# Collaborative robot arm, 5 kg

**Who and why**
- Small and mid-size factories that carry a laser scanner round finished parts, and want the same arm for light assembly and machine loading.
- It works beside people without a fence and is moved between stations.

**What it must do**
- Six axes; 5 kg at 919 mm reach, from the shoulder's centre to the tool face.
- 180°/s on every axis.
- Base and wrist axes turn at least 320° either way, the shoulder ±120°. The elbow folds 150° one way and 120° the other.
- Return to a taught point within ±0.05 mm.
- Sense contact with people, and control how hard the tool presses.
- Safety functions to category 3 of ISO 13849-1. The arm holds its posture without power, and a trapped person can be freed.

**Limits**
- 17.5 kg, controller included; no separate cabinet.
- Foot and connectors within 280 mm wide and 350 mm deep.
- 48 V DC supply, about 250 W in typical use.
- IP54, indoors, 0 to 40 °C.
- No cable outside that could snag.

**What it fits**
- Existing stands: four M8 bolts on 190 × 170 mm, and two 6 mm dowels at (87, 76) and (−87, −76) mm from the centre.
- Tools to ISO 9409-1-50-4-M6, with an eight-pole M8 plug, 24 V, 1 A.

**Business**
- 1,000 arms a year, priced in the middle of the market.
- We machine, paint, assemble and test in house. Regular suppliers cover sheet metal, plastics, rubber, castings, forgings, extrusions, 3D printing, electronics and drive components.

**Design reasoning**

## What the load asks of each joint

Stretched out level, the payload alone asks 5 × 9.81 × 0.91 = 45 N m of the shoulder, J2. The links add about 53 by estimate, so J2 holds some 98 N m. The elbow, J3, holds about 45. J4 carries the tool 171 mm off its axis (136 sideways, 104 ahead): 8.4 N m, or about 11 with the wrist. For speeding up I allow as much again: 196, 90 and 22 N m.

## Limbs that pass each other

The upper arm stands beside the column, and the elbow brings the forearm back into the column's plane. A forearm outside the upper arm would also fold freely, but would lie some 200 mm off the column's plane.

In one plane, forearm and column can collide. With 400 mm limbs and no offset, the heads of J2 and J5 (60 and 44.5 mm in radius) touch at a fold of 165°. So J3 stands 50 mm forward of the upper arm's line and J4 50 mm behind J3. At 170° the heads then stay 65 mm apart. The greatest distance from J2 to J5 is 2 × √(400² + 50²) = 806 mm, and with J4 at 0 the tool face reaches √((806 + 104)² + 136²) = 920 mm.

## One hollow joint in three sizes

A planetary gearhead costs less, but one arcminute of play moves the flange 0.27 mm at full reach. I take strain wave gears without backlash, bought with their crossed roller bearings. The flexspline is held and the circular spline turns, which makes a 100:1 set 101:1. At 180°/s the motor runs at 30 × 101 = 3,030 rpm.

| | J1, J2 | J3 | J4 to J6 |
|---|---|---|---|
| Gear size | 25 | 20 | 14 |
| Rated / peak, N m | 112 / 200 | 50 / 105 | 14 / 36 |
| Motor, W | 450 | 200 | 100 |
| Brake through gear, N m | 182 | 91 | 30 |

A tool whose mass lies 50 mm beyond the flange adds 2.5 N m to J2's 98. With J4 turned by 90° the tool face goes out to 940 mm, and the payload adds another 1.5 N m. That makes 98 + 2.5 + 1.5 = 102 N m, and a 400 W motor would give only 100. So J1 and J2 share one of 450 W, which gives 112. It is wider, 80 mm instead of 76, but not longer, as the wires behind it almost touch the shoulder cover.

J2 lifting at full speed delivers up to 102 × π = 320 W, so its gear must be at least 71% efficient. The same tool and turn bring J3 to 45 + 2.5 + 1.5 = 49 N m, just under its 50; at full speed that is 49 × π = 154 W, so its gear must be at least 77% efficient. Each brake holds at least 1.7 times the weight on its joint. In a knock gear friction adds to it: J2's slips below the gear's 200 N m peak only if the gear is over 91% efficient, which strain wave gears aren't. So gears and torque rings have to be checked for that torque, or the brakes weakened.

The stator is bonded into a turned 6061 housing, which leads its heat into the casting. The rotor shaft is hardened and ground 42CrMo4 on two ball bearings, the front one fixed and the rear one sprung.

## Feeling a touch

Motor current would be the cheap way to sense force, but gear friction lies between motor and link. So each joint has a 42CrMo4 torque ring behind its gear. Eight thin, tall ribs carry tilt; four thin webs in the middle plane are sheared by torque and carry the gauges. Two bridges per ring give the two channels that category 3 needs.

## Cables through the middle

Drives in the base would send three motor wires per joint through every hollow on the way, and the small joints have only 12 mm. So each joint has its own drive board. A power pair, a bus and a gauge lead pass through a steel tube, 19 mm clear in J1 to J3; J6 needs no power pair. They are gripped at the board and run free at the turning end, so the twist spreads over 350 mm at J1, 280 at J2 to J4 and 170 at J5 and J6.

Encoder rings for rotor and output are nested at the rear, where one board reads both.

## Castings, covers and the closed upper arm

Six links are gravity die cast in A356 with sand cores. A thousand sets a year carry the dies, and the cores form hollows that no steel core could leave. Walls are 3 mm, and 3.5 in base and upper arm. All joint seats are machined.

An open channel is the easy shape for the upper arm, but it twists. A 4 mm deck under the cover closes it, with two 30 mm windows for the core. I estimate 31 kN m/rad against 2.5 for the channel, still to be tested.

Covers are moulded PC-ABS, 2.5 mm thick. On the long one, two round holes locate the middle and ten slots, 4.2 mm long for M3 screws, let the ends shrink by 0.6 mm either way.

## The joint no screwdriver reaches

J4's output screws would lie at the bottom of the forearm. So a steel coupling goes on the torque ring and a steel flange on the forearm, and a two-piece V-clamp draws them together with about 15 kN. Friction holds 15 kN × 0.12 × 32.4 mm = 58 N m against a peak of 36. A thin aluminium band hides the clamp.

## Controller and stopping

Power board, controller and braking resistor stand on a tray behind a 128 × 184 mm hatch in the foot. J2 and J3 braking at their peaks return at most (200 + 105) × π = 958 W; the resistor takes 53² / 2.2 = 1,277 W. With all six joints at peak the sum is 613 × π = 1,926 W before losses. Unless losses are shown to take the excess, the drives must brake more gently together or the resistor come down to 1.4 ohm, with a plug for its 38 A, as the present one bears only 30 A at peak; that stop is to be tested.

In an emergency stop the drives brake the arm and shut the brakes; after 0.5 s, timers cut the motor rail. A standing rail stays alive, so a hold-to-run key can open one brake in short pulses and free a person.

## Other pieces and bought parts

Collar, tool flange, shields and output hubs are turned from 6061; at these numbers bar beats tooling. Retainers, tray and connector plate are laser cut. Gears, frameless motors, brakes, encoders, gauges, bearings, shaft seals, sockets and plugs are bought.

## Building and servicing it

1. Build each module on the bench, wire it and run it.
2. Slide it into its link and screw it down through the gear's flange.
3. Screw each torque ring to the neighbouring link, J4's to its coupling, and join the links from the base outward.
4. Clamp the forearm on and wind the band round.
5. Plug the cables, then fit tool flange, wrist cap and covers.
6. Plug the base's leads with the tray hanging 90 mm below the hatch, close it, and calibrate.

For service, the four link covers come off by M3 screws, the wrist cap's screws lie under its key panel, which is peeled off first, and the tray comes out from below.

## Check against the brief

- **Reach:** met, 920 mm for 919.
- **Payload:** to be tested. J2 holds up to 102 of its 112 N m at full stretch, over half of it by estimate. J3 has less to spare: it holds up to 49 of its 50, some 20 of it by estimate. J4 holds some 13 of its 14. The links' weights have to be worked out first; above 50, J3 needs a larger motor. As much again for speeding up takes J2 to 204, over its gear's 200, so the controller must limit it there.
- **Speed:** to be tested at full load, after the gears' maker has given their efficiency at 3,030 rpm; under 71% at J2 or 77% at J3, the motor must grow.
- **Turning range:** met by the joints, for ±320°, ±120°, 150° and 120°: ±360° at base and wrist, ±135° at the shoulder, 170° and 140° at the elbow. The cables' life is to be tested. There are no hard stops, so the controller bars postures that hit the stand or the arm itself.
- **Repeatability, contact sensing and pressing force:** to be tested. Stretched out, 180°/s on one axis swings the tool at π × 0.92 = 2.9 m/s, and several axes together swing it faster, which can injure; beside people the controller holds it to a lower speed, and cycles take longer. Contact tests must set that speed before release.
- **Safety category:** laid out for category 3, not yet assessed; to be tested.
- **Holding without power:** met by the brakes on paper. A joint forced round with the power off may lose count of its turns and must be zeroed again.
- **Freeing a person:** provided for, also when the 48 V supply has failed; to be tested. The tray has no room for a battery, so each arm comes with a separate 48 V one, on a lead for the power inlet. It must be kept charged beside the arm, and is plugged in when the supply has failed and the brakes have shut. The key opens a brake only in short pulses, and a helper must bear the arm's weight meanwhile, since each pulse lets it sink. Tests must set the pulses' length before release.
- **Mass:** missed. I estimate 19.7 kg, 13% over, with a brake and a torque ring in every joint. Would the buyer take that, or pay for magnesium castings? Those are a third lighter, so they save the 19.7 − 17.5 = 2.2 kg only if the A356 ones weigh 3 × 2.2 = 6.6 kg; that and their stiffness have to be worked out, and the model doesn't have them.
- **Foot and connectors:** met, 246 × 309 mm over the sockets, without plugs, for 280 × 350.
- **Cabinet and outside cables:** met, no cabinet and no cable along the arm.
- **Supply and 250 W:** made for 48 V; consumption to be tested.
- **IP54 and temperature:** to be tested. Each seam has a lip seal, each cover a gasket, and the base a vent.
- **Stand, tool face and tool plug:** met: M8 on 190 × 170 mm, dowels at ±(87, 76), four M6 on a 50 mm circle, eight-pole M8 socket. The tool's 24 V at 1 A is to be tested.
- **Price:** not costed.

Two weak spots need early tests. The torque rings reach an estimated 620 MPa with J1 and J2 both at peak; 42CrMo4 bar over 100 mm thick is sure of a yield of only 550, so their blanks are hardened after they are cut to thickness, at most 8 mm, where the steel is sure of 900. That covers one peak; reversed ones it endures only to about 500, so the rings' fatigue life has to be worked out, and the ribs thickened if it falls short. And a full turn is hard on the cables, most of all over the 170 mm at J5 and J6; if they break, they need a longer free run.

design.py (build123d, millimetres) builds the pieces and their assembly, and ends with product, the parts list, where each made piece names the folder of its shop programs. Its other words: bodies: what moves as one, the first standing still; joins: how the copies of a body hold; joints: a tree, each at 0 in the pose drawn; couples: gears, screws, belts and cables; cables: drawn only; order: each copy with the way it comes from, and how far; show: about six seconds of the product at work; stands: false if it is held, hung or bolted down; mounted: what a wall, door or bench holds; yearly: how many are made in a year; spec: the ratings, loads, sizes and flows of such a product; drives: what moves each axis; tools: tool points with their payload; unit: two parts of one bought reducer or screw. Part 1 of 4:

FILE: design.py
"""Six-axis collaborative arm: 5 kg payload, 919 mm reach, controller in the base."""
from bisect import bisect
from collections import defaultdict
from dataclasses import dataclass
from functools import cache
from itertools import accumulate
from math import asin, atan2, copysign, cos, degrees, dist, hypot, pi, radians, sin, sqrt, tan

from build123d import *


# ---------------------------------------------------------------- axes
SHOULDER = 355  # mounting face to J2
UPPER_ARM, FOREARM = 400, 400  # J2 to J3, and J3 to J5
OFFSET = 50  # J3 stands forward of the upper arm's line, and J4 as far behind J3
WRIST_OFFSET, TOOL_FACE = 136, 104  # J4 to J6, and J5 to the tool face
J1_SEAM, J2_SEAM, J3_SEAM, J4_SEAM, J5_SEAM, J6_SEAM = 130, 51, 58, 192, 66, 65  # each along its own axis
SEAM_GAP = 1
POSE = dict(J1=0, J2=-51.5, J3=-126, J4=0, J5=105.5, J6=0)  # the controller's angles; all are 0 with the arm upright
RANGE = dict(J1=(-360, 360), J2=(-135, 135), J3=(-170, 140), J4=(-360, 360), J5=(-360, 360), J6=(-360, 360))
SPEED, PAYLOAD, MASS = 180, 5, 17500  # degrees a second, kg, grams
RATIO = 101  # a 100:1 strain wave set with its flexspline held and its circular spline as the output

# ---------------------------------------------------------------- walls, fits and threads
WALL, HEAVY_WALL, COVER_WALL, GASKET = 3, 3.5, 2.5, 1  # the base and the upper arm have the heavy wall; GASKET is the gap under a cover
DRAFT = 0.02  # slope of the barrels that are drawn along their axis
PRESS, TURNED_PRESS, SEAL_PRESS = 0.03, 0.09, 0.3  # interference on the diameter: of a ground seat, a turned seat, and rubber
FLOAT, SLIP, PILOT, GLUE = 0.02, 0.05, 0.15, 0.06  # play on the diameter: of the sprung bearing, in a turned seat, in a milled one, and for adhesive
FOAM, RUBBER = 1.5, 1.3  # free thickness of the gaskets; each is squeezed to 1
STOP_W, STOP_PLAY, STOP_RING = 5.4, 0.06, 4.5  # a screw through a gasket bears on a stop: one moulded on the cover, or a steel ring
LEAD_IN, EDGE = 0.5, 0.3
PITCH = {2: 0.4, 2.5: 0.45, 3: 0.5, 4: 0.7, 6: 1, 8: 1}  # M8 is the fine thread of the tool sockets
CLEAR = {2: 2.4, 2.5: 2.9, 3: 3.4, 4: 4.5, 8: 9}
HEAD = {2: (3.8, 1.5), 2.5: (4.5, 2), 3: (5.5, 2.5), 4: (7, 3)}  # ISO 4762: across the head, and the key
BOARD, HEAD_SUNK, MARK_D = 1.6, 0.1, 2
DOWEL, DOWEL_LENGTH, LONG_DOWEL, DOWEL_DEPTH, DOWEL_SLIP = 3, 8, 16, 4, 3.1  # DOWEL_SLIP is the hole in a piece that a dowel only clocks


# ---------------------------------------------------------------- joint modules
@dataclass(frozen=True)
class ThinBearing:
    """It carries the cable tube's rear end, and the output's encoder ring, in the brake hub."""
    journal: float
    bearing_d: float
    bearing_w: float = 4

    race_d = property(lambda b: (b.journal + b.bearing_d) / 2)


@dataclass(frozen=True)
class Rear:
    """Bearings, brake, encoders and drive board; sizes 25 and 20 share theirs."""
    name: str
    journal: float
    bearing_d: float
    bearing_w: float
    race_d: float  # where the bearing's rings part
    bore: float  # of the rotor shaft
    tube_d: float
    tube_bearing: ThinBearing
    hub_d: float  # of the brake hub, inside the brake
    seal_d: float
    seal_w: float
    nose: float  # the shaft's two ends: the brake's hub sits on one; the wave generator and the output hub's seal on the other
    nose_seal_d: float
    nose_seal_w: float
    retainer_r: float
    brake_d: float
    brake_w: float
    brake_r: float
    brake_screw: float
    brake_screw_length: float
    board_d: float
    post_r: float
    post_screw: float
    post_length: float
    output_track: float  # each encoder chip stands between its ring's master track and its nonius track
    motor_track: float
    lead_r: float  # the motor's wires leave the housing here
    socket_r: float
    motor_plug_angle: float
    motor_wire: float  # diameters of its wires
    power_d: float

    bearing_seat = property(lambda r: round(1.0005 * r.journal, 3))  # k5
    ring_seat = property(lambda r: r.tube_d + 0.6)  # the bore of the output's encoder ring
    motor_ring_seat = property(lambda r: r.tube_bearing.bearing_d + 3)
    brake_gap = property(lambda r: r.post_length - READ_GAP - r.brake_w)  # from the encoders' tracks to the brake
    stud = property(lambda r: 2 * r.post_screw)
    wire_pitch = property(lambda r: r.motor_wire + 0.3)


BIG = Rear("large", journal=30, bearing_d=42, bearing_w=7, race_d=34, bore=22, tube_d=20, tube_bearing=ThinBearing(25, 32), hub_d=34.2,
           seal_d=40, seal_w=4, nose=28, nose_seal_d=35, nose_seal_w=4, retainer_r=25.5,
           brake_d=58, brake_w=16, brake_r=25.5, brake_screw=3, brake_screw_length=20, board_d=76, post_r=33, post_screw=3, post_length=25,
           output_track=13.5, motor_track=24.3, lead_r=29, socket_r=32, motor_plug_angle=305, motor_wire=1.8, power_d=2.6)
LITTLE = Rear("small", journal=17, bearing_d=26, bearing_w=5, race_d=20.1, bore=14, tube_d=13, tube_bearing=ThinBearing(15, 21), hub_d=21.6,
              seal_d=25, seal_w=4, nose=16, nose_seal_d=22, nose_seal_w=3, retainer_r=17.5,
              brake_d=42, brake_w=13, brake_r=18.5, brake_screw=2, brake_screw_length=16, board_d=56, post_r=24.5, post_screw=2.5, post_length=25,
              output_track=11.2, motor_track=18.4, lead_r=20, socket_r=23.6, motor_plug_angle=310, motor_wire=1.3, power_d=2)


@dataclass(frozen=True)
class Size:
    """One size of joint. Z runs toward the output, from the link's shoulder that the motor housing sits on."""
    name: str
    rear: Rear
    d: float  # over the gear
    circle: float  # the screws in the gear's flange, and in the rim of the torque ring
    screw: float
    count: int
    spline_d: float
    spline_circle: float
    flex_d: float
    track_d: float  # the crossed rollers run here
    flange: float
    hat: float
    ring_w: float
    spline_w: float
    hub_w: float
    sensor_w: float
    slot_r: float
    rib_t: float  # the torque ring's ribs, and its shear webs
    web_t: float
    housing_d: float
    opening: float  # in the link's shoulder
    shoulder_w: float
    seam_seal_d: float  # the rebate for it in the link's mouth
    stator_d: float
    stator_bore: float
    stator_w: float
    gear_screw: float  # lengths
    output_screw: float
    link_screw: float
    watts: int
    rated: int  # N m at the joint, continuous: the motor limits sizes 25 and 20, the gear size 14
    peak: int  # the gear's repeated peak; the motor gives it at about twice its rated current
    brake: str
    brake_torque: float  # N m at the motor: through the gear it stays under the peak, and is about twice what gravity asks
    gear_grams: tuple  # flexspline, circular spline, wave generator, outer ring, inner ring
    motor_grams: int

    hat_z = property(lambda s: 2 * s.flange)
    ring_z = property(lambda s: s.hat_z + s.hat)
    ring_top = property(lambda s: s.ring_z + s.ring_w)
    spline_z = property(lambda s: s.ring_top + 1)
    hub_z = property(lambda s: s.spline_z + s.spline_w)
    sensor_z = property(lambda s: s.hub_z + s.hub_w)
    face_z = property(lambda s: s.sensor_z + s.sensor_w)
    hub_foot = property(lambda s: s.hub_z - SPIGOT + 0.2)
    nose_top = property(lambda s: s.hub_foot + s.rear.nose_seal_w)
    tube_top = property(lambda s: s.face_z - 1)
    wave_top = property(lambda s: s.hub_z - SPIGOT - 0.5)
    wave_z = property(lambda s: s.wave_top - s.spline_w + 1)
    stack_top = property(lambda s: STATOR_TOP - END_TURN)
    stack_z = property(lambda s: STATOR_TOP - s.stator_w + END_TURN)
    wall_z = property(lambda s: STATOR_TOP - s.stator_w - 1.5)
    spring_z = property(lambda s: s.wall_z - s.rear.bearing_w - SPRING)
    back_z = property(lambda s: s.spring_z - 1.5)
    brake_z = property(lambda s: s.back_z - s.rear.brake_w)
    board_z = property(lambda s: s.back_z - s.rear.post_length)
    track_z = property(lambda s: s.board_z + READ_GAP)
    tube_foot = property(lambda s: s.track_z + SLEEVE_STEP + 0.5)
    web_top = property(lambda s: s.face_z - (s.sensor_w - s.web_t) / 2)
    sensor_d = property(lambda s: s.d + 1)
    sensor_bore = property(lambda s: s.spline_circle - 9)
    rotor_seat = property(lambda s: s.rear.journal + 2.5)


SPIGOT, BEARING_Z, STATOR_TOP, END_TURN, SPRING, READ_GAP, RETAINER = 1.5, 0.5, -3.5, 4, 1.5, 1.3, 1.5  # READ_GAP: a chip 0.9 high, and 0.4 of air
SLOT_W, SLOT_CORNER, WEB_W, RIBS, WEBS = 4, 1, 3, 8, 4  # the torque ring
TUBE_WALL, TUBE_PLAY, TRACKS_W, SEAL_LAND = 0.5, 0.1, 6.4, 0.1  # a seal's land is so much under the seat beside it, within h11
RING_W, SLEEVE_STEP, SLEEVE_W, TUBE_BEARING_Z, MOTOR_RING_W, SHAFT_END = 2.5, 3.3, 7.7, 3, 6.2, 8.4  # from the encoders' tracks
BRAKE_HUB_W, BRAKE_FLAT_WALL, BRAKE_FLAT_W = 5.8, 1.6, 4.8  # how far the hub enters the brake; its wall at the flats, and their length
SLOTS, POLES = 18, 16
POST_ANGLES, MOTOR_LEAD_ANGLE, BRAKE_PLUG_ANGLE = (0, 120, 240), 86, 257
LEAD_SLOT, LEAD_SLOT_R, NOTCH_DEPTH = (6, 15), 2, 3.2  # the motor's plug passes the slot in the housing, and its wires a notch in the board's rim
HOLD_SCREW, HOLD_ANGLES, GEAR_HOLD_LENGTH, GEAR_HOLD_SEAT, HUB_HOLD_LENGTH = 2, (90, 270), 16, 16.5, 6  # two screws hold the gear, and two the hub, while the module is out of its link
COUPLING_D, COUPLING_T, COUPLING_SKIRT, COUPLING_BORE, FOREARM_FLANGE_T, CLAMP_ROOM = 69, 5, 2, 56, 7, 9  # J4's; the forearm ends CLAMP_ROOM short of its seam
LARGE = Size("25", BIG, d=110, circle=102, screw=4, count=12, spline_d=85, spline_circle=77, flex_d=62.5, track_d=88,
             flange=3, hat=3, ring_w=17, spline_w=10, hub_w=4, sensor_w=7, slot_r=45, rib_t=1.6, web_t=0.8, housing_d=86, opening=95, shoulder_w=10, seam_seal_d=114,
             stator_d=80, stator_bore=49, stator_w=26, gear_screw=35, output_screw=30, link_screw=16, watts=450, rated=112, peak=200,
             brake="large", brake_torque=1.8, gear_grams=(115, 185, 150, 395, 380), motor_grams=590)
MEDIUM = Size("20", BIG, d=90, circle=84, screw=3, count=12, spline_d=70, spline_circle=62, flex_d=50, track_d=72,
              flange=3, hat=3, ring_w=15, spline_w=8, hub_w=4, sensor_w=6, slot_r=36.5, rib_t=1.2, web_t=0.8, housing_d=75, opening=77, shoulder_w=7, seam_seal_d=95,
              stator_d=68, stator_bore=43, stator_w=22, gear_screw=30, output_screw=25, link_screw=12, watts=200, rated=50, peak=105,
              brake="medium", brake_torque=0.9, gear_grams=(75, 105, 60, 230, 235), motor_grams=330)
SMALL = Size("14", LITTLE, d=70, circle=64, screw=3, count=8, spline_d=50, spline_circle=44, flex_d=35.5, track_d=52,
             flange=2.5, hat=2.5, ring_w=12, spline_w=6.5, hub_w=3, sensor_w=6, slot_r=27, rib_t=0.8, web_t=0.4, housing_d=56, opening=58, shoulder_w=7, seam_seal_d=78,
             stator_d=50, stator_bore=29, stator_w=20, gear_screw=25, output_screw=20, link_screw=12, watts=100, rated=14, peak=36,
             brake="small", brake_torque=0.3, gear_grams=(45, 44, 28, 135, 100), motor_grams=170)


@dataclass(frozen=True)
class Port:
    """A machined seat in a link. Its plane lies on the shoulder, with Z pointing out through the seam."""
    size: Size
    link: str
    plane: Plane
    depth: float
    outer_r: float
    for_motor: bool
    seat_d: float
    short: float  # how far its face stands back from the seam

    land = property(lambda p: min(p.depth, 8))  # the length of the pilot
    mouth_d = property(lambda p: p.seat_d + 3 * (p.for_motor and p.depth > p.land))  # beyond the pilot, where the output turns


@dataclass(frozen=True, eq=False)
class Joint:
    """A module, the link that houses it and the link that its output is screwed to. The seam lies at sunk on the module's Z."""
    name: str
    size: Size
    housed_in: str
    drives: str
    sunk: float
    near: tuple  # the seam in the housing link: centre, way out, the module's X, and the radius over the seat's wall
    far: tuple  # the same in the other link
    coupling: float = 0  # what lies between the torque ring and that link's shoulder

    def port(self, for_motor):
        centre, out, x, r = self.near if for_motor else self.far
        below = self.sunk if for_motor else self.size.face_z + self.coupling - self.sunk
        seat_d = self.size.d if for_motor else COUPLING_D if self.coupling else self.size.sensor_d
        short = CLAMP_ROOM if self.coupling and not for_motor else 0
        return Port(self.size, self.housed_in if for_motor else self.drives, Plane(Vector(centre) - Vector(out) * below, x, out), below - SEAM_GAP / 2 - short, r, for_motor, seat_d, short)

    motor = property(lambda j: j.port(True))
    sensor = property(lambda j: j.port(False))


X, Y, Z = Vector(1, 0, 0), Vector(0, 1, 0), Vector(0, 0, 1)
ELBOW_LEAN = 30  # the limb leaves the elbow's barrel at this angle
ELBOW_WAY = Z.rotate(Axis.X, -ELBOW_LEAN)
J1 = Joint("J1", LARGE, "column", "base", 8, (Z * (J1_SEAM - SHOULDER), -Z, X, 65), (Z * J1_SEAM, Z, X, 60))
J2 = Joint("J2", LARGE, "column", "upper", 8, (X * -J2_SEAM, -X, -Z, 60), (X * J2_SEAM, -X, Z, 60))
J3 = Joint("J3", MEDIUM, "elbow", "upper", 6, (X * -J3_SEAM, -X, ELBOW_WAY, 55), (Vector(J3_SEAM, OFFSET, UPPER_ARM), -X, -Z, 55))
J4 = Joint("J4", SMALL, "elbow", "forearm", 35.5, (Vector(0, OFFSET, J4_SEAM), Z, X, 47), (Z * (J4_SEAM - FOREARM), -Z, X, 44), COUPLING_T + FOREARM_FLANGE_T)
J5 = Joint("J5", SMALL, "forearm", "wrist", 21, (X * -J5_SEAM, -X, -Z, 44), (X * (J5_SEAM - WRIST_OFFSET), -X, Z, 50))
J6 = Joint("J6", SMALL, "wrist", "tool", 29, (Z * -J6_SEAM, -Z, -X, 51), (Z * -J6_SEAM, Z, X, 44))
JOINTS = (J1, J2, J3, J4, J5, J6)


def ports(link):
    return [j.motor for j in JOINTS if j.housed_in == link] + [j.sensor for j in JOINTS if j.drives == link]


# ---------------------------------------------------------------- sculpted skins
# A link is drawn with its joint axis along X, its cover toward +X and its limb along Z.
# Rows: place along the limb; x of the seam side, of the widest line and of the cover side; y of both flanks; fullness of both sides (2 is an ellipse).
COLUMN_ROWS = [(0, -47, 0, 55, -60, 60, 2.4, 3.7), (60, -47, 0, 52, -53, 53, 2.2, 2.4), (120, -48.5, 0, 48.5, -48.5, 48.5, 2, 2),
               (180, -54.5, 0, 54.5, -54.5, 54.5, 2, 2), (228, -66, 0, 66, -66, 66, 2, 2)]
UPPER_ROWS = [(0, 57, 105, 146, -61, 61, 3, 3.4), (80, 62, 105, 141, -57, 55, 3, 3.1), (180, 63, 105, 136, -53, 48, 3, 2.8),
              (295, 64, 105, 138, -49, 50, 3, 2.7), (412, 66, 105, 152, -56, 56, 3, 2.8)]
ELBOW_ROWS = [(0, -50, 0, 43, -56, 56, 2.4, 3.3), (72, -49, 0, 44, -46, 52, 2.3, 2.7), (140, -45.5, 0, 45, -46, 47, 2, 2.1), (205, -44, 0, 44, -44, 44, 2, 2)]
FOREARM_ROWS = [(0, -54, 32, 77, -44.5, 44.5, 3.2, 2.5), (40, -50, 14, 56, -42, 42, 3.2, 2.5), (85, -43, 3, 42, -39.5, 39.5, 3, 2.3),
                (140, -41, 0, 42, -41, 41, 2.4, 2.1), (212, -44, 0, 44, -44, 44, 2, 2)]
WRIST_ROWS = [(-68, 44.6), (20, 43.6), (80, 42)]  # height, radius
BASE_ROWS = [(38, 141, 3.4), (63, 110, 3), (88, 88, 2.5), (110, 74, 2.2), (134, 64, 2)]  # the flare: height, half width, fullness
FOOT_HALF, FOOT_FULL, FOOT_LEAN, BASE_BLEND = 123, 3.8, 16, 11  # the skirt under it
UPPER_STRAIGHT, ELBOW_STRAIGHT = 263, 36  # the straight part of each bowed limb
COLUMN_BLEND, SHOULDER_BLEND, ELBOW_END_BLEND, ELBOW_BLEND, FOREARM_BLEND, WRIST_BLEND = 14, 35, 26, 29, 22, 23
ROUND_POINTS = 40  # points round a section


def between(rows, s, level=(False, False)):
    """The row at s, on a fair curve through the rows; level: it starts or ends parallel to the limb."""
    s = min(max(s, rows[0][0]), rows[-1][0])
    k = min(bisect([r[0] for r in rows], s), len(rows) - 1) - 1
    a, b, slopes = rows[k], rows[k + 1], row_slopes(tuple(rows), level)
    h = b[0] - a[0]
    t = (s - a[0]) / h
    return [(1 + 2 * t) * (1 - t) ** 2 * u + t * (1 - t) ** 2 * h * p + t * t * (3 - 2 * t) * v + t * t * (t - 1) * h * q
            for u, v, p, q in zip(a[1:], b[1:], slopes[k], slopes[k + 1])]


@cache
def row_slopes(rows, level):
    """The slopes at the rows that keep the curvature unbroken."""
    steps = [b[0] - a[0] for a, b in zip(rows, rows[1:])]
    rates = [[(v - u) / h for u, v in zip(a[1:], b[1:])] for a, b, h in zip(rows, rows[1:], steps)]
    slopes = [[0.0] * len(rates[0]) for _ in rows]
    for _ in range(30):
        for k, end, near in ((0, 0, 1), (-1, 1, -2)):
            slopes[k] = [0 if level[end] else (3 * r - p) / 2 for r, p in zip(rates[k], slopes[near])]
        for k, (g, h) in enumerate(zip(steps, steps[1:]), 1):
            slopes[k] = [(h * (3 * r - p) + g * (3 * s - q)) / (2 * (g + h)) for r, s, p, q in zip(rates[k - 1], rates[k], slopes[k - 1], slopes[k + 1])]
    return slopes


def ease(t):
    t = min(max(t, 0), 1)
    return t * t * (3 - 2 * t)


def blend(a, b, size):
    """Two forms, each given by the distance from it, joined with a fillet."""
    return min(a, b) - (max(size - abs(a - b), 0) / size) ** 3 * size / 6


def limb(rows, x, y, s, heads=(True, False), draft=0.0):
    """The distance from a limb, which is rounded off at its heads."""
    x0, mid, x1, y0, y1, n0, n1 = between(rows, s, heads)
    past = max(rows[0][0] - s, 0) * heads[0] + max(s - rows[-1][0], 0) * heads[1]
    wide, (high, n) = (y1 - y0) / 2, (x1 - mid, n1) if x > mid else (mid - x0, n0)
    u, v = abs(x - mid) / high, (hypot(y - (y0 + y1) / 2, past) + draft * (hypot(x - mid, 3) - 3)) / wide
    q = (u ** n + v ** n + 1e-12) ** (1 / n)
    return (q - 1) * (wide + (high - wide) * (u / q) ** n)


def with_barrel(away, row, seam, size, x, rho, s, draft=0.0):
    """A limb blended into the barrel that runs from its head to the joint's seam."""
    mid, r = row[2], row[5]
    barrel = hypot(rho, 3 * max(x - mid, 0)) - r + draft * (hypot(x - mid, 3) - 3)
    return blend(away, barrel, 0.01 + (4 + (size - 4) * ease((x - seam + 2) / 25)) * ease(s / r))


def bow(straight, length, v, s):
    """(y, z) of a point v beside a centre line that runs straight and then bows out by OFFSET."""
    rise = length - straight
    r = (rise ** 2 + OFFSET ** 2) / (2 * OFFSET)
    turn = min(max(s - straight, 0) / r, atan2(rise, r - OFFSET))
    on = s - straight - r * turn
    return r - (r - v) * cos(turn) + on * sin(turn), straight + (r - v) * sin(turn) + on * cos(turn)


def upper_line(v, s):
    return bow(UPPER_STRAIGHT, UPPER_ARM, v, s)


def elbow_line(v, s):
    rise = J4_SEAM - ELBOW_STRAIGHT
    r = (rise ** 2 + OFFSET ** 2) / (2 * OFFSET)
    y, z = bow(ELBOW_STRAIGHT, J4_SEAM, -v, ELBOW_STRAIGHT + r * atan2(rise, r - OFFSET) - s)
    return OFFSET - y, J4_SEAM - z


def hanging_line(v, s):
    return v, -s


def column_form(x, v, s):
    return with_barrel(limb(COLUMN_ROWS, x, v, s), COLUMN_ROWS[0], -J2_SEAM, COLUMN_BLEND, x, hypot(v, s), s)


def upper_form(x, v, s):
    away, (y, z), end = limb(UPPER_ROWS, x, v, s, (True, True), DRAFT), upper_line(v, s), UPPER_ROWS[-1]
    if s < end[0] / 2:
        return with_barrel(away, UPPER_ROWS[0], J2_SEAM, SHOULDER_BLEND, x, hypot(y, z), s, DRAFT)
    return with_barrel(away, end, J3_SEAM, ELBOW_END_BLEND, x, hypot(y - OFFSET, z - UPPER_ARM), end[0] - s, DRAFT)


def elbow_form(x, v, s):
    away = limb(ELBOW_ROWS, x, v, s, draft=DRAFT * ease((ELBOW_ROWS[-1][0] - s) / 60))
    return with_barrel(away, ELBOW_ROWS[0], -J3_SEAM, ELBOW_BLEND, x, hypot(*elbow_line(v, s)), s, DRAFT)


def forearm_form(x, v, s):
    cover_draft = DRAFT * (hypot(x - 8, 3) + x - 8) / 2 * ease((110 - s) / 60)
    return with_barrel(limb(FOREARM_ROWS, x, v, s), FOREARM_ROWS[0], -J5_SEAM, FOREARM_BLEND, x, hypot(v, s), s) + cover_draft


def wrist_form(x, y, z):
    barrel = hypot(x, y, max(z - WRIST_ROWS[-1][0], 0)) - between(WRIST_ROWS, z)[0]
    stub = hypot(y * (1 + 0.05 * ease((x + J5_SEAM) / 40)), z, max(x + 30, 0)) - FOREARM_ROWS[0][5]
    return blend(barrel, stub, 4 + (WRIST_BLEND - 4) * ease((x + WRIST_OFFSET - J5_SEAM + 4) / 22))


def base_form(x, y, z):
    half, full = between(BASE_ROWS, z)
    flare = (abs(x) ** full + abs(y) ** full) ** (1 / full) - half
    skirt = (abs(x) ** FOOT_FULL + abs(y) ** FOOT_FULL) ** (1 / FOOT_FULL) - FOOT_HALF + z * tan(radians(FOOT_LEAN))
    return -blend(-0.7 * flare, -0.85 * skirt, BASE_BLEND)


def reach(form, start, way):
    """Where a ray from inside leaves a form."""
    away = lambda t: form(*(a + t * d for a, d in zip(start, way)))
    size, low = hypot(*way), 0
    while (gap := away(high := low + 6 / size)) < 0:
        low = high
    near = away(low)
    for _ in range(7):
        t = (low * gap - high * near) / (gap - near)
        if (here := away(t)) < 0:
            low, near = t, here
        else:
            high, gap = t, here
    return tuple(a + t * d for a, d in zip(start, way))


def turns(count=ROUND_POINTS):
    return [(sin(2 * pi * (k + 2.5) / count), cos(2 * pi * (k + 2.5) / count)) for k in range(count)]


def ring(form, x, s, lean=0.0, stretch=1.0):
    """The section of a link through (x, 0, s), leaning from across the limb toward its joint's seam."""
    return [reach(form, (x, 0, s), (a * stretch * cos(lean), b, -a * stretch * sin(lean))) for a, b in turns()]


def corner(form, seam, mid, r, throat, run=70, count=24):
    """The sections that fan round the throat of a link's head, from its seam to the straight of the limb."""
    rings = []
    for k in range(count, -1, -1):
        t = k / count
        lean, x, s = pi / 2 * t * t * (2 - t), seam - 3, r + throat + run * (1 - t) ** 3
        d = ((cos(lean) / (mid - x)) ** 4 + (sin(lean) / s) ** 4) ** -0.25
        rings.append(ring(form, x + d * cos(lean), s - d * sin(lean), lean, d / hypot(r * cos(lean), s * sin(lean)) * 0.8 + 0.2))
    return rings


def straight(form, mid, start, end):
    count = round((end - start) / 12)
    return [ring(form, mid, start + (end - start) * k / count) for k in range(1, count + 1)]


@cache
def sections(link):
    """The outer sections of a link, from one seam to the other."""
    if link == "base":
        return [[reach(base_form, (0, 0, z), (a, b, 0)) for a, b in turns(56)] for z in range(-6, J1_SEAM + 6, 5)]
    if link == "wrist":
        x, z, r = J5_SEAM - WRIST_OFFSET - 3, WRIST_ROWS[0][0], WRIST_ROWS[0][1]

        def section(lean, ways):
            h = z * cos(lean) - x * sin(lean)
            size = sqrt(r * r + z * z + (x * x - z * z) * sin(lean) ** 2 - h * h)
            return [reach(wrist_form, (0, 0, 0), (size * a * cos(lean) - h * sin(lean), size * b, size * a * sin(lean) + h * cos(lean))) for a, b in ways]
        leans = [pi / 2 * k / 200 for k in range(201)]
        back = [section(lean, [(1, 0), (0.7, 0.7)]) for lean in leans]
        run = [0, *accumulate(dist(p[0], q[0]) + dist(p[1], q[1]) for p, q in zip(back, back[1:]))]
        rows = list(zip(run, leans))[::5]
        return [section(between(rows, run[-1] * k / 52)[0], turns(56)) for k in range(53)]
    form, rows, line, seam, throat = {"column": (column_form, COLUMN_ROWS, hanging_line, -J2_SEAM, 9), "upper": (upper_form, UPPER_ROWS, upper_line, J2_SEAM, 14),
                                      "elbow": (elbow_form, ELBOW_ROWS, elbow_line, -J3_SEAM, 12), "forearm": (forearm_form, FOREARM_ROWS, hanging_line, -J5_SEAM, 18)}[link]
    mid, end = rows[-1][2], rows[-1][0]
    rings = corner(form, seam, mid, rows[0][5], throat)
    start = rings[-1][0][2]
    if link == "upper":
        far = [[(x, v, end - s) for x, v, s in r] for r in corner(lambda x, v, s: form(x, v, end - s), J3_SEAM, mid, rows[-1][5], throat)]
        rings += straight(form, mid, start, far[-1][0][2])[:-1] + far[::-1]
    else:
        rings += straight(form, mid, start, end)
    return [[(x, *line(v, s)) for x, v, s in r] for r in rings]


@cache
def skin(link, wall=0.0):
    """A link's outer body, lofted through its sections; with a wall, the room inside it."""
    rings, wires = [[Vector(p) for p in r] for r in sections(link)], []
    for k, points in enumerate(rings):
        centre, ahead, behind = sum(points, Vector()) / len(points), rings[min(k + 1, len(rings) - 1)], rings[max(k - 1, 0)]
        alongs = [a - b for a, b in zip(ahead, behind)]
        if k in (0, len(rings) - 1):
            alongs = [(points[0] - centre).cross(points[len(points) // 4] - centre)] * len(points)
        normals = [along.cross(points[(i + 1) % len(points)] - points[i - 1]).normalized() for i, along in enumerate(alongs)]
        inward = copysign(wall, sum(n.dot(centre - p) for n, p in zip(normals, points)))
        p, quarter = [p + n * inward for p, n in zip(points, normals)] * 2, len(points) // 4
        ways = [(p[i + 1] - p[i - 1]) * (2 / 3) - (p[i + 2] - p[i - 2]) / 12 for i in range(0, len(points) + 1, quarter)]
        wires.append(Wire([Edge.make_spline(p[j * quarter:(j + 1) * quarter + 1], ways[j:j + 2] if k else None, parameters=list(range(quarter + 1)), scale=False) for j in range(4)]))
    return Solid.make_loft(wires)


# ---------------------------------------------------------------- features; each works on the part that is being built
def polar(r, angle, z=0.0):
    return Vector(r * cos(radians(angle)), r * sin(radians(angle)), z)


def bolt_angles(size):
    return [360 / size.count * (k + 0.5) for k in range(size.count)]


def dowel_angle(size):
    return 90 / size.count


def chamfered(corners):
    """A section's corners (r, z); a third number breaks that corner."""
    points = []
    for before, (r, z, *size), after in zip(corners[-1:] + corners[:-1], corners, corners[1:] + corners[:1]):
        steps = [(size[0] / dist((r, z), p[:2]), p) for p in (before, after)] if size else [(0, before)]
        points += [(round(r + (p[0] - r) * t, 4), round(z + (p[1] - z) * t, 4)) for t, p in steps]
    return points


def turn(corners, at=Plane.XY, mode=Mode.ADD):
    """Revolves a section about the plane's Z."""
    with BuildSketch(Plane(at.origin, at.x_dir, -at.y_dir)) as section:
        with BuildLine():
            Polyline(chamfered(corners), close=True)
        make_face()
    revolve(section.sketch, Axis(at.origin, at.z_dir), mode=mode)


def tube(bore, d, z0, z1):
    return [(bore / 2, z0), (d / 2, z0), (d / 2, z1), (bore / 2, z1)]


@dataclass(frozen=True)
class Bore:
    """A drilled hole. kind: plain or ream go through; tap is tapped through; blind, blind tap and blind ream end in the drill's point."""
    mouth: Vector
    way: Vector
    d: float
    depth: float
    kind: str = "plain"
    sink: float = 0  # across a countersink or counterbore
    sunk: float = 0  # the counterbore's depth

    drill_d = property(lambda h: round(h.d - PITCH[h.d], 2) if "tap" in h.kind else round(h.d - 0.1, 2) if "ream" in h.kind else h.d)
    drilled = property(lambda h: h.depth + 2 * PITCH[h.d] if h.kind == "blind tap" else h.depth + 1 if h.kind == "blind ream" else h.depth)

    def cutter(self):
        r, core, top = self.d / 2, (self.drill_d if "tap" in self.kind else self.d) / 2, self.sink / 2
        start = [(top, -1), (top, self.sunk), (r, self.sunk or top - r)] if self.sink else [(r, -0.5)]
        end = [*[(core, self.depth)] * (core < r), (core, self.drilled), (0, self.drilled + core * tan(radians(31 if self.kind == "blind" else 20)))] if "blind" in self.kind else [(0, self.depth)]
        outline = Wire.make_polygon([(a, 0, b) for a, b in [(0, start[0][1]), *start, (r, self.depth), *end]])
        return Plane(self.mouth, z_dir=self.way) * Solid.revolve(Face(outline), 360, Axis.Z)


def drill(holes):
    add([hole.cutter() for hole in holes], mode=Mode.SUBTRACT)


def circle_of(r, angles, d, z, depth, kind="plain", at=Plane.XY, **head):
    """Holes on a circle, from z against the plane's Z, or along it if the depth is negative."""
    return [Bore(at.from_local_coords(polar(r, a, z)), at.z_dir * -copysign(1, depth), d, abs(depth), kind, **head) for a in angles]


def plate(outline, holes, thickness):
    """A flat piece; its holes are (x, y, diameter)."""
    with BuildPart() as flat:
        with BuildSketch():
            add(outline)
            for x, y, d in holes:
                with Locations((x, y)):
                    Circle(d / 2, mode=Mode.SUBTRACT)
        extrude(amount=thickness)
    return flat.part


def disc(d):
    return Face(Wire.make_circle(d / 2))


def rounded(width, height, r):
    with BuildSketch() as outline:
        RectangleRounded(width, height, r)
    return outline.sketch


def slot_face(length, width):
    with BuildSketch() as outline:
        SlotOverall(length, width)
    return outline.face()


def ring_seal(bore, cord):
    with BuildPart() as seal:
        Torus((bore + cord) / 2, cord / 2)
    return seal.part


def sunk_head(d):
    """The countersink for an ISO 10642 head that lies HEAD_SUNK under the face."""
    return round(2.24 * d + 2 * HEAD_SUNK, 2)


def corners_of(width, height, x=0, y=0):
    return [(x + i * width / 2, y + j * height / 2) for i, j in ((1, 1), (-1, 1), (-1, -1), (1, -1))]


# ---------------------------------------------------------------- the modules' made pieces
RETAINER_SCREW, RETAINER_SCREW_LENGTH, BOARD_SCREW_LENGTH = 2.5, 6, 6
GAUGE_ANGLE, GAUGE_CLIP_ANGLE, THIN_CLIP_SCREW = 180, 90, 2.5  # the gauges' header, and the clip that holds their lead
COUPLING_SCREW_LENGTH, SEAM_SEAL_W, SEAM_LIP_PRESS = 10, 2, 0.5
BLOCK, BLOCK_R, BLOCK_ANGLE, BLOCK_SCREW_PITCH, BLOCK_SEAT, HEAT_PAD = (6, 20), 32.6, 24.5, 12, 12, 1.25  # the heat block of a large drive board; its pad is squeezed to 1
BLOCK_H = BIG.post_length - GASKET
V_R, V_TIP, V_ANGLE, NECK_R, SEAL_FACE_R, SEAL_FACE_T, FLANGE_SPIGOT_WALL = 36.6, 1.3, 20, (COUPLING_D - PILOT) / 2, 43, 1, 1.5  # the rims that J4's clamp draws together
CLAMP_D, CLAMP_W, CLAMP_PLAY, CLAMP_GAP = 87, 7.6, 0.3, 1  # CLAMP_PLAY keeps it off the necks and the rims' tips, so that only its flanks bear
CLAMP_SCREW, CLAMP_SCREW_LENGTH, CLAMP_SCREW_R, CLAMP_SEAT, CLAMP_POCKET_W = 3, 12, 39.8, 6, 6
BAND_T, BAND_W, BAND_PIN, BAND_PIN_LENGTH, BAND_JOINT, BAND_PIN_SPREAD = 0.5, 8, 2, 5, 180, 15


def housing_section(s):
    r, seat = s.rear, (s.stator_d + GLUE) / 2
    return [(r.race_d / 2 + 1, s.back_z, EDGE), (s.housing_d / 2, s.back_z, LEAD_IN), (s.housing_d / 2, 0), ((s.d - PILOT) / 2, 0, LEAD_IN), ((s.d - PILOT) / 2, s.flange, EDGE),
            (seat, s.flange, LEAD_IN), (seat, s.stack_z), (seat - 1, s.stack_z), (seat - 1, s.wall_z),
            ((r.bearing_d + FLOAT) / 2, s.wall_z, LEAD_IN), ((r.bearing_d + FLOAT) / 2, s.spring_z), (r.race_d / 2 + 1, s.spring_z)]


def block_plane(s):
    """On the housing's back, with Z toward the drive board."""
    return Plane(polar(BLOCK_R, BLOCK_ANGLE, s.back_z), polar(1, BLOCK_ANGLE), -Z)


def housing_holes(s):
    """In the motor housing's back: for the brake, the drive board's posts and the heat block."""
    r, wall = s.rear, s.wall_z - s.back_z
    block = circle_of(BLOCK_SCREW_PITCH / 2, (90, 270), HOLD_SCREW, 0, GEAR_HOLD_LENGTH - BLOCK_SEAT + 1, "blind tap", block_plane(s)) if r is BIG else []
    return circle_of(r.brake_r, POST_ANGLES, r.brake_screw, s.back_z, -wall, "tap") + circle_of(r.post_r, POST_ANGLES, r.post_screw, s.back_z, -r.stud - 1, "blind tap") + block


def housing_flange_holes(s):
    return (flange_holes(s, s.flange, s.flange) + circle_of(s.circle / 2, [0], DOWEL, s.flange, s.flange, "ream")
            + circle_of(s.circle / 2, HOLD_ANGLES, HOLD_SCREW, s.flange, s.flange, "tap"))


def gear_holes(s, z, depth):
    """Through the shield and the gear's flange: the screws into the link, the housing's dowel and the holding screws."""
    return flange_holes(s, z, depth) + circle_of(s.circle / 2, [0], DOWEL_SLIP, z, depth) + circle_of(s.circle / 2, HOLD_ANGLES, CLEAR[HOLD_SCREW], z, depth)


def flange_holes(s, z, depth):
    return circle_of(s.circle / 2, bolt_angles(s), CLEAR[s.screw], z, depth)


def spline_holes(s, z, depth):
    return circle_of(s.spline_circle / 2, bolt_angles(s), CLEAR[s.screw], z, depth)


@cache
def make_motor_housing(s):
    with BuildPart() as housing:
        turn(housing_section(s))
        with BuildSketch(Plane.XY.offset(s.back_z)):
            with PolarLocations(s.rear.lead_r, 1, MOTOR_LEAD_ANGLE):
                RectangleRounded(*LEAD_SLOT, LEAD_SLOT_R)
        extrude(amount=s.wall_z - s.back_z, mode=Mode.SUBTRACT)
        drill(housing_flange_holes(s) + housing_holes(s))
    return housing.part


def shield_section(s):
    r, pilot, spigot = s.rear, (s.stator_d + GLUE + TURNED_PRESS) / 2, (s.track_d - SLIP) / 2
    lip, rim = BEARING_Z + r.bearing_w, (s.d - 0.4) / 2
    top, hub, seat = lip + 1.5 + r.seal_w, r.bearing_d / 2 + 2.5, (r.bearing_d + FLOAT) / 2
    return [(seat, BEARING_Z, EDGE), (pilot, BEARING_Z, LEAD_IN), (pilot, s.flange), (rim, s.flange, EDGE), (rim, s.hat_z, EDGE),
            (spigot, s.hat_z), (spigot, s.hat_z + 1, EDGE), (hub, s.hat_z + 1), (hub, top, EDGE),
            (r.seal_d / 2, top, LEAD_IN), (r.seal_d / 2, lip + 1.5), (r.race_d / 2 + 1, lip + 1.5), (r.race_d / 2 + 1, lip), (seat, lip)]


def shield_holes(s):
    return circle_of(s.rear.retainer_r, POST_ANGLES, RETAINER_SCREW, BEARING_Z, BEARING_Z - s.hat_z - 1, "tap")


@cache
def make_front_shield(s):
    with BuildPart() as shield:
        turn(shield_section(s))
        drill(gear_holes(s, s.hat_z, s.flange) + shield_holes(s))
    return shield.part


def retainer_holes(r):
    return [(0, 0, r.bearing_d - 3), *((*tuple(polar(r.retainer_r, a))[:2], CLEAR[RETAINER_SCREW]) for a in POST_ANGLES)]


def retainer_d(r):
    return 2 * r.retainer_r + 8


@cache
def make_bearing_retainer(r):
    return plate(disc(retainer_d(r)), retainer_holes(r), RETAINER)


def shaft_seats(s):
    """The rotor shaft's ground seats (diameter, from, to), from the rear: brake hub, bearing, rotor, bearing, seal, wave generator, seal.
    Each seal's land is smaller than the seat behind it, so no tight ring slides over it."""
    r, front = s.rear, BEARING_Z + s.rear.bearing_w
    return [(r.nose + PRESS, s.track_z + SHAFT_END, s.brake_z + BRAKE_HUB_W), (r.bearing_seat, s.spring_z + 1, s.wall_z), (s.rotor_seat - GLUE, s.wall_z, s.stack_top + 1),
            (r.bearing_seat, BEARING_Z, front), (r.journal - SEAL_LAND, front + 1, s.wave_z), (r.nose + PRESS, s.wave_z, s.wave_top - 1), (r.nose - SEAL_LAND, s.wave_top, s.nose_top)]


def shaft_section(s, stock=0.0):
    """stock is what is left on the seats for grinding. A cone leads onto each seat; the one behind the wave generator's shoulder opens the seal's lip."""
    (hub, start, z1), (journal, z2, z3), (seat, _, z4), (_, z5, z6), (land, z7, z8), (wave, _, z9), (nose, z10, end) = [(d / 2 + stock, a, b) for d, a, b in shaft_seats(s)]
    bore, relief, collar, shoulder = s.rear.bore / 2, s.rear.journal / 2 - 0.1, s.rotor_seat / 2 + 1, s.rotor_seat / 2
    return [(bore, start), (hub - 0.2, start), (hub, start + 1), (hub, z1), (relief, z1), (relief, z2 - 0.5), (journal, z2 + 5 * stock), (journal, z3),
            (seat, z3, EDGE + stock), (seat, z4), (collar, z4), (collar, z5 - 2), (shoulder, z5 - 2), (shoulder, z5), (journal, z5), (journal, z6), (land, z7),
            (land, z8 - 1.5), (0.6 * land + 0.4 * wave, z8), (wave, z8), (wave, z9), (nose, z10), (nose, end - 1), (nose - EDGE, end), (bore, end)]


@cache
def make_rotor_shaft(s):
    with BuildPart() as shaft:
        turn(shaft_section(s))
    return shaft.part


def brake_hub_section(r, stock=0.0):
    """Z = 0 lies on the encoders' tracks. Its front is pressed against a shoulder of the shaft; its rear holds the tube's bearing inside and the motor's encoder ring outside."""
    b, top, ring = r.tube_bearing, r.brake_gap + BRAKE_HUB_W, (r.motor_ring_seat - GLUE) / 2
    seat, floor, relief, collar = (b.bearing_d + FLOAT) / 2, TUBE_BEARING_Z + b.bearing_w, b.race_d / 2 + 0.3, r.motor_ring_seat / 2 + 1
    return [(seat, TUBE_BEARING_Z, EDGE), (ring, TUBE_BEARING_Z, EDGE), (ring, MOTOR_RING_W), (collar, MOTOR_RING_W), (collar, r.brake_gap - 0.4), (r.hub_d / 2, r.brake_gap - 0.4),
            (r.hub_d / 2, top, EDGE), (r.nose / 2 - stock, top, EDGE + stock), (r.nose / 2 - stock, SHAFT_END - 0.2), (relief, SHAFT_END - 0.2), (relief, floor), (seat, floor)]


def brake_flats(r):
    return r.nose + 2 * BRAKE_FLAT_WALL


@cache
def make_brake_hub(r):
    """It drives the brake's disc by four flats."""
    with BuildPart() as hub:
        turn(brake_hub_section(r))
        with Locations((0, 0, r.brake_gap + BRAKE_HUB_W - BRAKE_FLAT_W)), PolarLocations(brake_flats(r) / 2, 4):
            Box(3, r.hub_d, BRAKE_FLAT_W + 1, align=(Align.MIN, Align.CENTER, Align.MIN), mode=Mode.SUBTRACT)
    return hub.part


def sleeve_section(r):
    """Z = 0 lies on the encoders' tracks. The ring's seat and the bearing's journal each end at a shoulder; the cable tube is bonded into its front, and stops short of the step."""
    b, bore, socket, ring = r.tube_bearing, r.tube_d / 2 - TUBE_WALL, (r.tube_d + TUBE_PLAY) / 2, (r.ring_seat - FLOAT) / 2
    journal, floor, collar = (b.journal - FLOAT) / 2, TUBE_BEARING_Z + b.bearing_w, b.journal / 2 + 0.7
    return [(bore, 0, 0.2), (ring, 0, EDGE), (ring, RING_W), (journal, RING_W, EDGE), (journal, floor), (collar, floor), (collar, SLEEVE_W), (socket, SLEEVE_W, LEAD_IN), (socket, SLEEVE_STEP), (bore, SLEEVE_STEP)]


@cache
def make_encoder_sleeve(r):
    with BuildPart() as sleeve:
        turn(sleeve_section(r))
    return sleeve.part


def hub_section(s):
    """Below, the pocket of the seal on the shaft's nose; above, a boss that holds the cable tube."""
    r, lower, upper = s.rear, (s.flex_d + 2.5 - SLIP) / 2, (s.sensor_bore - SLIP) / 2
    bore, boss, seal, relief = (r.tube_d + TUBE_PLAY) / 2, r.tube_d / 2 + 3, r.nose_seal_d / 2, r.nose / 2 + 1
    return [(seal, s.hub_foot, EDGE), (lower, s.hub_foot, EDGE), (lower, s.hub_z), (s.spline_d / 2, s.hub_z, EDGE), (s.spline_d / 2, s.sensor_z, LEAD_IN),
            (upper, s.sensor_z), (upper, s.sensor_z + SPIGOT, EDGE), (boss, s.sensor_z + SPIGOT), (boss, s.face_z, EDGE), (bore - TUBE_WALL, s.face_z, EDGE), (bore - TUBE_WALL, s.tube_top),
            (bore, s.tube_top), (bore, s.nose_top + 0.8, EDGE), (relief, s.nose_top + 0.8), (relief, s.nose_top), (seal, s.nose_top)]


def hub_holes(s):
    return (spline_holes(s, s.sensor_z, s.hub_w) + circle_of(s.spline_circle / 2, [0], DOWEL, s.sensor_z, s.hub_w, "ream")
            + circle_of(s.spline_circle / 2, HOLD_ANGLES, CLEAR[HOLD_SCREW], s.sensor_z, s.hub_w, sink=sunk_head(HOLD_SCREW)))


@cache
def make_output_hub(s):
    with BuildPart() as hub:
        turn(hub_section(s))
        drill(hub_holes(s))
    return hub.part


@cache
def make_cable_tube(s):
    """It turns the output's encoder ring, and keeps the cables off the rotor shaft. The output hub holds its front end, and the sleeve's bearing its rear."""
    with BuildPart() as liner:
        turn(tube(s.rear.tube_d - 2 * TUBE_WALL, s.rear.tube_d, s.tube_foot, s.tube_top))
    return liner.part


def torque_ring_section(s):
    bore, rim = s.sensor_bore / 2, (s.sensor_d - PILOT) / 2
    return [(bore, s.sensor_z, EDGE), (rim, s.sensor_z, EDGE), (rim, s.face_z, LEAD_IN), (bore, s.face_z, EDGE)]


def web_angles(s):
    """Each web lies between two screws, and between two ribs."""
    return [360 / s.count + 360 / WEBS * k for k in range(WEBS)]


def slot_spans(s):
    """For the web that lies along X: the three slots that go through, and the pocket on each face of the web."""
    web, before, after, far = (0, WEB_W), *((k * 180 / RIBS, s.rib_t) for k in (-1, 1, 3))
    return [(before, web), (web, after), (after, far)], (before, after)


def slot_outline(s, start, end):
    with BuildSketch() as outline:
        Circle(s.slot_r + SLOT_W / 2)
        Circle(s.slot_r - SLOT_W / 2, mode=Mode.SUBTRACT)
        for (angle, width), side in ((start, -1), (end, 1)):
            with Locations(Rot(0, 0, angle) * Pos(0, -side * width / 2)):
                Rectangle(2 * s.d, s.d, align=(Align.CENTER, Align.MIN if side > 0 else Align.MAX), mode=Mode.SUBTRACT)
        fillet(outline.vertices(), SLOT_CORNER)
    return outline.sketch


def torque_ring_holes(s):
    return (flange_holes(s, s.face_z, s.sensor_w) + circle_of(s.circle / 2, [dowel_angle(s)], DOWEL, s.face_z, s.sensor_w, "ream")
            + spline_holes(s, s.face_z, s.sensor_w) + circle_of(s.spline_circle / 2, [0], DOWEL_SLIP, s.face_z, s.sensor_w)
            + circle_of(s.spline_circle / 2, [GAUGE_CLIP_ANGLE], THIN_CLIP_SCREW, s.face_z, s.sensor_w, "tap"))


@cache
def make_torque_ring(s):
    """Eight thin, tall ribs carry the tilting moment and give way to torque. Torque shears four thin webs, which lie in the middle plane, where tilt hardly strains them.
    At the gear's peak torque each bridge gives 0.95 mV/V on size 14 and 0.9 on sizes 20 and 25, which is amplified on the ring."""
    (through, pocket), deep = slot_spans(s), s.face_z - s.web_top
    with BuildPart() as sensor:
        turn(torque_ring_section(s))
        for spans, z, depth in ((through, s.sensor_z, s.sensor_w), ([pocket], s.sensor_z, deep), ([pocket], s.web_top, deep)):
            with BuildSketch(Plane.XY.offset(z)):
                with PolarLocations(0, WEBS, web_angles(s)[0]):
                    add([slot_outline(s, *span) for span in spans])
            extrude(amount=depth, mode=Mode.SUBTRACT)
        drill(torque_ring_holes(s))
    return sensor.part


# No driver reaches J4's output screws down the forearm. So the torque ring is bolted to a coupling and the forearm to a flange, and a V-clamp under the band draws their faces together.
CLAMP_Z = J4.size.face_z + COUPLING_T


def v_flank(r):
    """How far a flank lies from the joint's face."""
    return V_TIP + (V_R - r) * tan(radians(V_ANGLE))

def coupling_section(groove=True):
    """Its skirt centres it on the torque ring, and the seam's seal runs on the face outside that skirt."""
    s, bore = J4.size, COUPLING_BORE / 2
    relief, seat, foot, shelf = s.opening / 2 + EDGE, s.sensor_d / 2, s.face_z - COUPLING_SKIRT, s.face_z + SEAL_FACE_T
    neck = [(NECK_R, shelf), (NECK_R, CLAMP_Z - v_flank(NECK_R)), (V_R, CLAMP_Z - V_TIP)] if groove else [(V_R, shelf)]
    return [(relief, s.face_z), (seat, s.face_z), (seat, foot, EDGE), (seat + 1.5, foot, EDGE), (seat + 1.5, s.face_z), (SEAL_FACE_R, s.face_z, EDGE), (SEAL_FACE_R, shelf), *neck,
            (V_R, CLAMP_Z, 0.2), (bore, CLAMP_Z, LEAD_IN), (bore, shelf), (relief, shelf)]


def coupling_holes():
    s = J4.size
    return circle_of(s.circle / 2, bolt_angles(s), s.screw, CLAMP_Z, COUPLING_T, "tap") + circle_of(s.circle / 2, [dowel_angle(s)], DOWEL_SLIP, CLAMP_Z, COUPLING_T)


@cache
def make_coupling():
    with BuildPart() as coupling:
        turn(coupling_section())
        drill(coupling_holes())
    return coupling.part


def forearm_flange_section():
    """Its spigot centres it in the coupling, and its neck is its pilot in the forearm."""
    spigot, foot, top = (COUPLING_BORE - SLIP) / 2, CLAMP_Z - SPIGOT, CLAMP_Z + FOREARM_FLANGE_T
    bore = COUPLING_BORE / 2 - FLANGE_SPIGOT_WALL
    return [(bore, foot, EDGE), (spigot, foot, EDGE), (spigot, CLAMP_Z), (V_R, CLAMP_Z, 0.2), (V_R, CLAMP_Z + V_TIP), (NECK_R, CLAMP_Z + v_flank(NECK_R)), (NECK_R, top, EDGE), (bore, top, EDGE)]


def forearm_flange_holes():
    """For its screws, the torque ring's dowel and its own."""
    s = J4.size
    return (circle_of(s.circle / 2, bolt_angles(s), CLEAR[s.screw], CLAMP_Z, -FOREARM_FLANGE_T, sink=sunk_head(s.screw))
            + circle_of(s.circle / 2, [dowel_angle(s)], DOWEL_SLIP, CLAMP_Z, -FOREARM_FLANGE_T) + circle_of(s.circle / 2, [180 + dowel_angle(s)], DOWEL, CLAMP_Z, -FOREARM_FLANGE_T, "ream"))


@cache
def make_forearm_flange():
    with BuildPart() as flange:
        turn(forearm_flange_section())
        drill(forearm_flange_holes())
    return flange.part


def clamp_section(groove=True):
    bore, root, half = NECK_R + CLAMP_PLAY, V_R + CLAMP_PLAY, CLAMP_W / 2
    vee = [(bore, v_flank(bore)), (root, v_flank(root)), (root, -v_flank(root)), (bore, -v_flank(bore))] if groove else []
    return [(bore, -half, EDGE), (CLAMP_D / 2, -half, EDGE), (CLAMP_D / 2, half, EDGE), (bore, half, EDGE), *vee]


def clamp_holes():
    """From the split, for the screws; and from outside, for the band's pins."""
    ends = [Vector(side * CLAMP_SCREW_R, CLAMP_GAP / 2, 0) for side in (1, -1)]
    return ([Bore(ends[0], Y, CLEAR[CLAMP_SCREW], CLAMP_SEAT), Bore(ends[1], Y, CLAMP_SCREW, CLAMP_SCREW_LENGTH - CLAMP_SEAT + 0.5, "blind tap")],
            [Bore(polar(CLAMP_D / 2, a), -polar(1, a), BAND_PIN, CLAMP_D / 2 - V_R, "ream") for a in (90 - BAND_PIN_SPREAD, 90 + BAND_PIN_SPREAD)])


@cache
def make_clamp_half():
    """Each half takes the head of one screw, in a pocket, and the thread of the other."""
    with BuildPart() as half:
        turn(clamp_section())
        split(bisect_by=Plane(Y * CLAMP_GAP / 2, z_dir=Y), keep=Keep.TOP)
        with BuildSketch(Plane((CLAMP_SCREW_R, CLAMP_SEAT, 0), X, Y)):
            SlotCenterPoint((CLAMP_POCKET_W, 0), (0, 0), CLAMP_POCKET_W)
        extrude(amount=CLAMP_D / 2, mode=Mode.SUBTRACT)
        drill(sum(clamp_holes(), []))
    return half.part


def block_holes():
    return circle_of(BLOCK_SCREW_PITCH / 2, (90, 270), CLEAR[HOLD_SCREW], BLOCK_H, BLOCK_H, sink=4.2, sunk=BLOCK_H - BLOCK_SEAT)


@cache
def make_heat_block():
    """It leads the bridge's heat from the drive board into the motor housing, and so into the casting."""
    with BuildPart() as block:
        Box(*BLOCK, BLOCK_H, align=(Align.CENTER, Align.CENTER, Align.MIN))
        drill(block_holes())
    return block.part


def drive_board_holes(r):
    return [(0, 0, r.tube_d - 2 * TUBE_WALL), *((*tuple(polar(r.post_r, a))[:2], r.post_screw + 0.2) for a in POST_ANGLES)]


@cache
def make_drive_board(r):
    with BuildSketch() as outline:
        Circle(r.board_d / 2)
        with PolarLocations(r.board_d / 2, 1, -MOTOR_LEAD_ANGLE):
            RectangleRounded(2 * NOTCH_DEPTH, 5 * r.wire_pitch, 1, mode=Mode.SUBTRACT)
    return plate(outline.sketch, drive_board_holes(r) + pin_holes(drive_headers(r)), BOARD)


def seam_seal_section(s):
    """Z = 0 is the link's face. The lip leans outward, so splashes press it on; it is drawn free, and the other link bends it back."""
    r = s.seam_seal_d / 2
    bore, out, tip = r - 1.5, r + SEAL_PRESS / 2, SEAM_GAP + SEAM_LIP_PRESS
    return [(bore, -SEAM_SEAL_W), (out, -SEAM_SEAL_W, EDGE), (out, 0.05), (r + 2, tip - 0.8), (r + 1.6, tip), (bore, 0.45)]


@cache
def make_seam_seal(s):
    with BuildPart() as seal:
        turn(seam_seal_section(s))
    return seal.part


# ---------------------------------------------------------------- the modules' bought pieces
FOIL, STIFFENER, POST_THREAD, SQUEEZE = 0.2, 0.6, 7, 0.1
CUP, ROLLER, SEAL_LIP, TAPPED = 0.6, 2, 2.5, 11  # the flexspline's wall; half a roller's diagonal; the output seal's section; thread in the inner ring
FLANGE_CORD, SPLINE_CORD, GROOVE_SHARES = 1, 0.6, (1.45, 0.75)  # the O-rings on the gear's two faces; their grooves' width and depth, in cords
BRAKE_FLOAT = 0.1


def revolved(corners, holes=()):
    with BuildPart() as piece:
        turn(corners)
        if holes:
            drill(holes)
    return piece.part


def gear_rings(s):
    """The O-rings that keep the grease in, at the shield and at the output hub: bore, cord, and the height of the groove's middle."""
    return (s.track_d + 3, FLANGE_CORD, s.hat_z + FLANGE_CORD * GROOVE_SHARES[1] / 2), (s.flex_d + 2.5, SPLINE_CORD, s.hub_z - SPLINE_CORD * GROOVE_SHARES[1] / 2)


def ring_groove(bore, cord, z):
    width, depth = (cord * share for share in GROOVE_SHARES)
    return tube(bore, bore + 2 * width, z - depth / 2, z + depth / 2)


@cache
def make_gear_ring(s, face):
    return ring_seal(*gear_rings(s)[face][:2])


@cache
def make_flexspline(s):
    out, rim, web = s.flex_d / 2, s.track_d / 2, s.hat_z + 1.4
    with BuildPart() as flexspline:
        turn([(out - CUP, web), (rim, web), (rim, s.hat_z), (s.d / 2 - 0.1, s.hat_z), (s.d / 2 - 0.1, s.ring_z), (rim, s.ring_z), (rim, web + CUP), (out, web + CUP), (out, s.wave_top), (out - CUP, s.wave_top)])
        turn(ring_groove(*gear_rings(s)[0]), mode=Mode.SUBTRACT)
        drill(gear_holes(s, s.ring_z, s.hat))
    return flexspline.part


def spline_threads(s):
    return circle_of(s.spline_circle / 2, HOLD_ANGLES, HOLD_SCREW, s.hub_z, 5)


@cache
def make_circular_spline(s):
    bore, pilot = s.flex_d / 2 + 0.15, s.flex_d / 2 + 1.25
    with BuildPart() as spline:
        turn([(bore, s.spline_z), (s.spline_d / 2, s.spline_z), (s.spline_d / 2, s.hub_z, EDGE), (pilot, s.hub_z), (pilot, s.hub_z - SPIGOT), (bore, s.hub_z - SPIGOT)])
        turn(ring_groove(*gear_rings(s)[1]), mode=Mode.SUBTRACT)
        drill(spline_holes(s, s.hub_z, s.spline_w) + spline_threads(s) + circle_of(s.spline_circle / 2, [0], DOWEL_SLIP, s.hub_z, DOWEL_DEPTH))
    return spline.part


@cache
def make_wave_generator(s):
    bore, out = s.rear.nose / 2, s.flex_d / 2 - CUP - 0.1
    race = out - s.spline_w / 2
    return revolved([(bore, s.wave_z), (out, s.wave_z, EDGE), (out, s.wave_top, EDGE), (out - 0.8, s.wave_top), (out - 0.8, s.wave_top - 1), (race, s.wave_top - 1), (race, s.wave_top), (bore, s.wave_top)])


@cache
def make_outer_ring(s):
    r, mid = s.track_d / 2 + 0.15, s.ring_z + s.ring_w / 2 - 1
    return revolved([(r, s.ring_z), (s.d / 2 - 0.1, s.ring_z), (s.d / 2 - 0.1, s.ring_top, EDGE), (r + SEAL_LIP, s.ring_top), (r + SEAL_LIP, s.ring_top - SEAL_LIP), (r, s.ring_top - SEAL_LIP),
                     (r, mid + ROLLER), (r + ROLLER, mid), (r, mid - ROLLER)],
                    gear_holes(s, s.ring_top, s.ring_w) + circle_of(s.circle / 2, HOLD_ANGLES, HEAD[HOLD_SCREW][0] + 0.4, s.ring_top, s.ring_top - GEAR_HOLD_SEAT))


def inner_ring_holes(s):
    return circle_of(s.spline_circle / 2, bolt_angles(s), s.screw, s.spline_z, min(TAPPED, s.ring_w - 3))


@cache
def make_inner_ring(s):
    bore, r, mid = s.flex_d / 2 + 1, s.track_d / 2, s.ring_z + s.ring_w / 2 - 1
    return revolved([(bore, s.ring_z + 0.5), (r, s.ring_z + 0.5), (r, mid - ROLLER - 0.08), (r + ROLLER + 0.08, mid), (r, mid + ROLLER + 0.08), (r, s.spline_z, EDGE), (bore, s.spline_z)],
                    inner_ring_holes(s))


def lip_seal(bore, d, width):
    with BuildPart() as seal:
        lip, out = (bore - SEAL_PRESS) / 2, (d + SEAL_PRESS) / 2
        turn([(bore / 2 + 0.8, 0), (out, 0, EDGE), (out, width), (bore / 2 + 0.8, width), (bore / 2 + 0.8, width - 0.8), (lip, 0.9), (lip, 0.5)])
    return seal.part


@cache
def make_output_seal(s):
    return lip_seal(s.track_d, s.track_d + 0.3 + 2 * SEAL_LIP, SEAL_LIP)


@cache
def make_input_seal(r):
    return lip_seal(r.journal, r.seal_d, r.seal_w)


@cache
def make_nose_seal(r):
    return lip_seal(r.nose, r.nose_seal_d, r.nose_seal_w)


@cache
def make_stator(s):
    width = 2 * pi * (s.stator_bore / 2 + 1.5) / SLOTS - 0.6
    with BuildPart() as stator:
        turn(tube(s.stator_bore, s.stator_d, s.stack_z, s.stack_top))
        with BuildSketch(Plane.XY.offset(STATOR_TOP)):
            with PolarLocations((s.stator_d + s.stator_bore) / 4 - 0.25, SLOTS, MOTOR_LEAD_ANGLE):
                Rectangle((s.stator_d - s.stator_bore) / 2 - 3.5, width)
        extrude(amount=-s.stator_w)
    return stator.part


@cache
def make_lead_bush(r):
    """It goes round the motor's wires once their plug is through the slot; its collar lies on the housing's back. The slit is left out"""
    grown = lambda by: RectangleRounded(LEAD_SLOT[0] + 2 * by, LEAD_SLOT[1] + 2 * by, LEAD_SLOT_R + by)
    with BuildPart() as bush:
        with BuildSketch():
            grown(SQUEEZE)
        extrude(amount=r.bearing_w + SPRING + 1.5)
        with BuildSketch():
            grown(0.45)
        extrude(amount=-1)
        with BuildSketch(Plane.XY.offset(-1)):
            SlotCenterToCenter(2 * r.wire_pitch, r.wire_pitch, rotation=90)
        extrude(amount=r.brake_w, mode=Mode.SUBTRACT)
    return bush.part
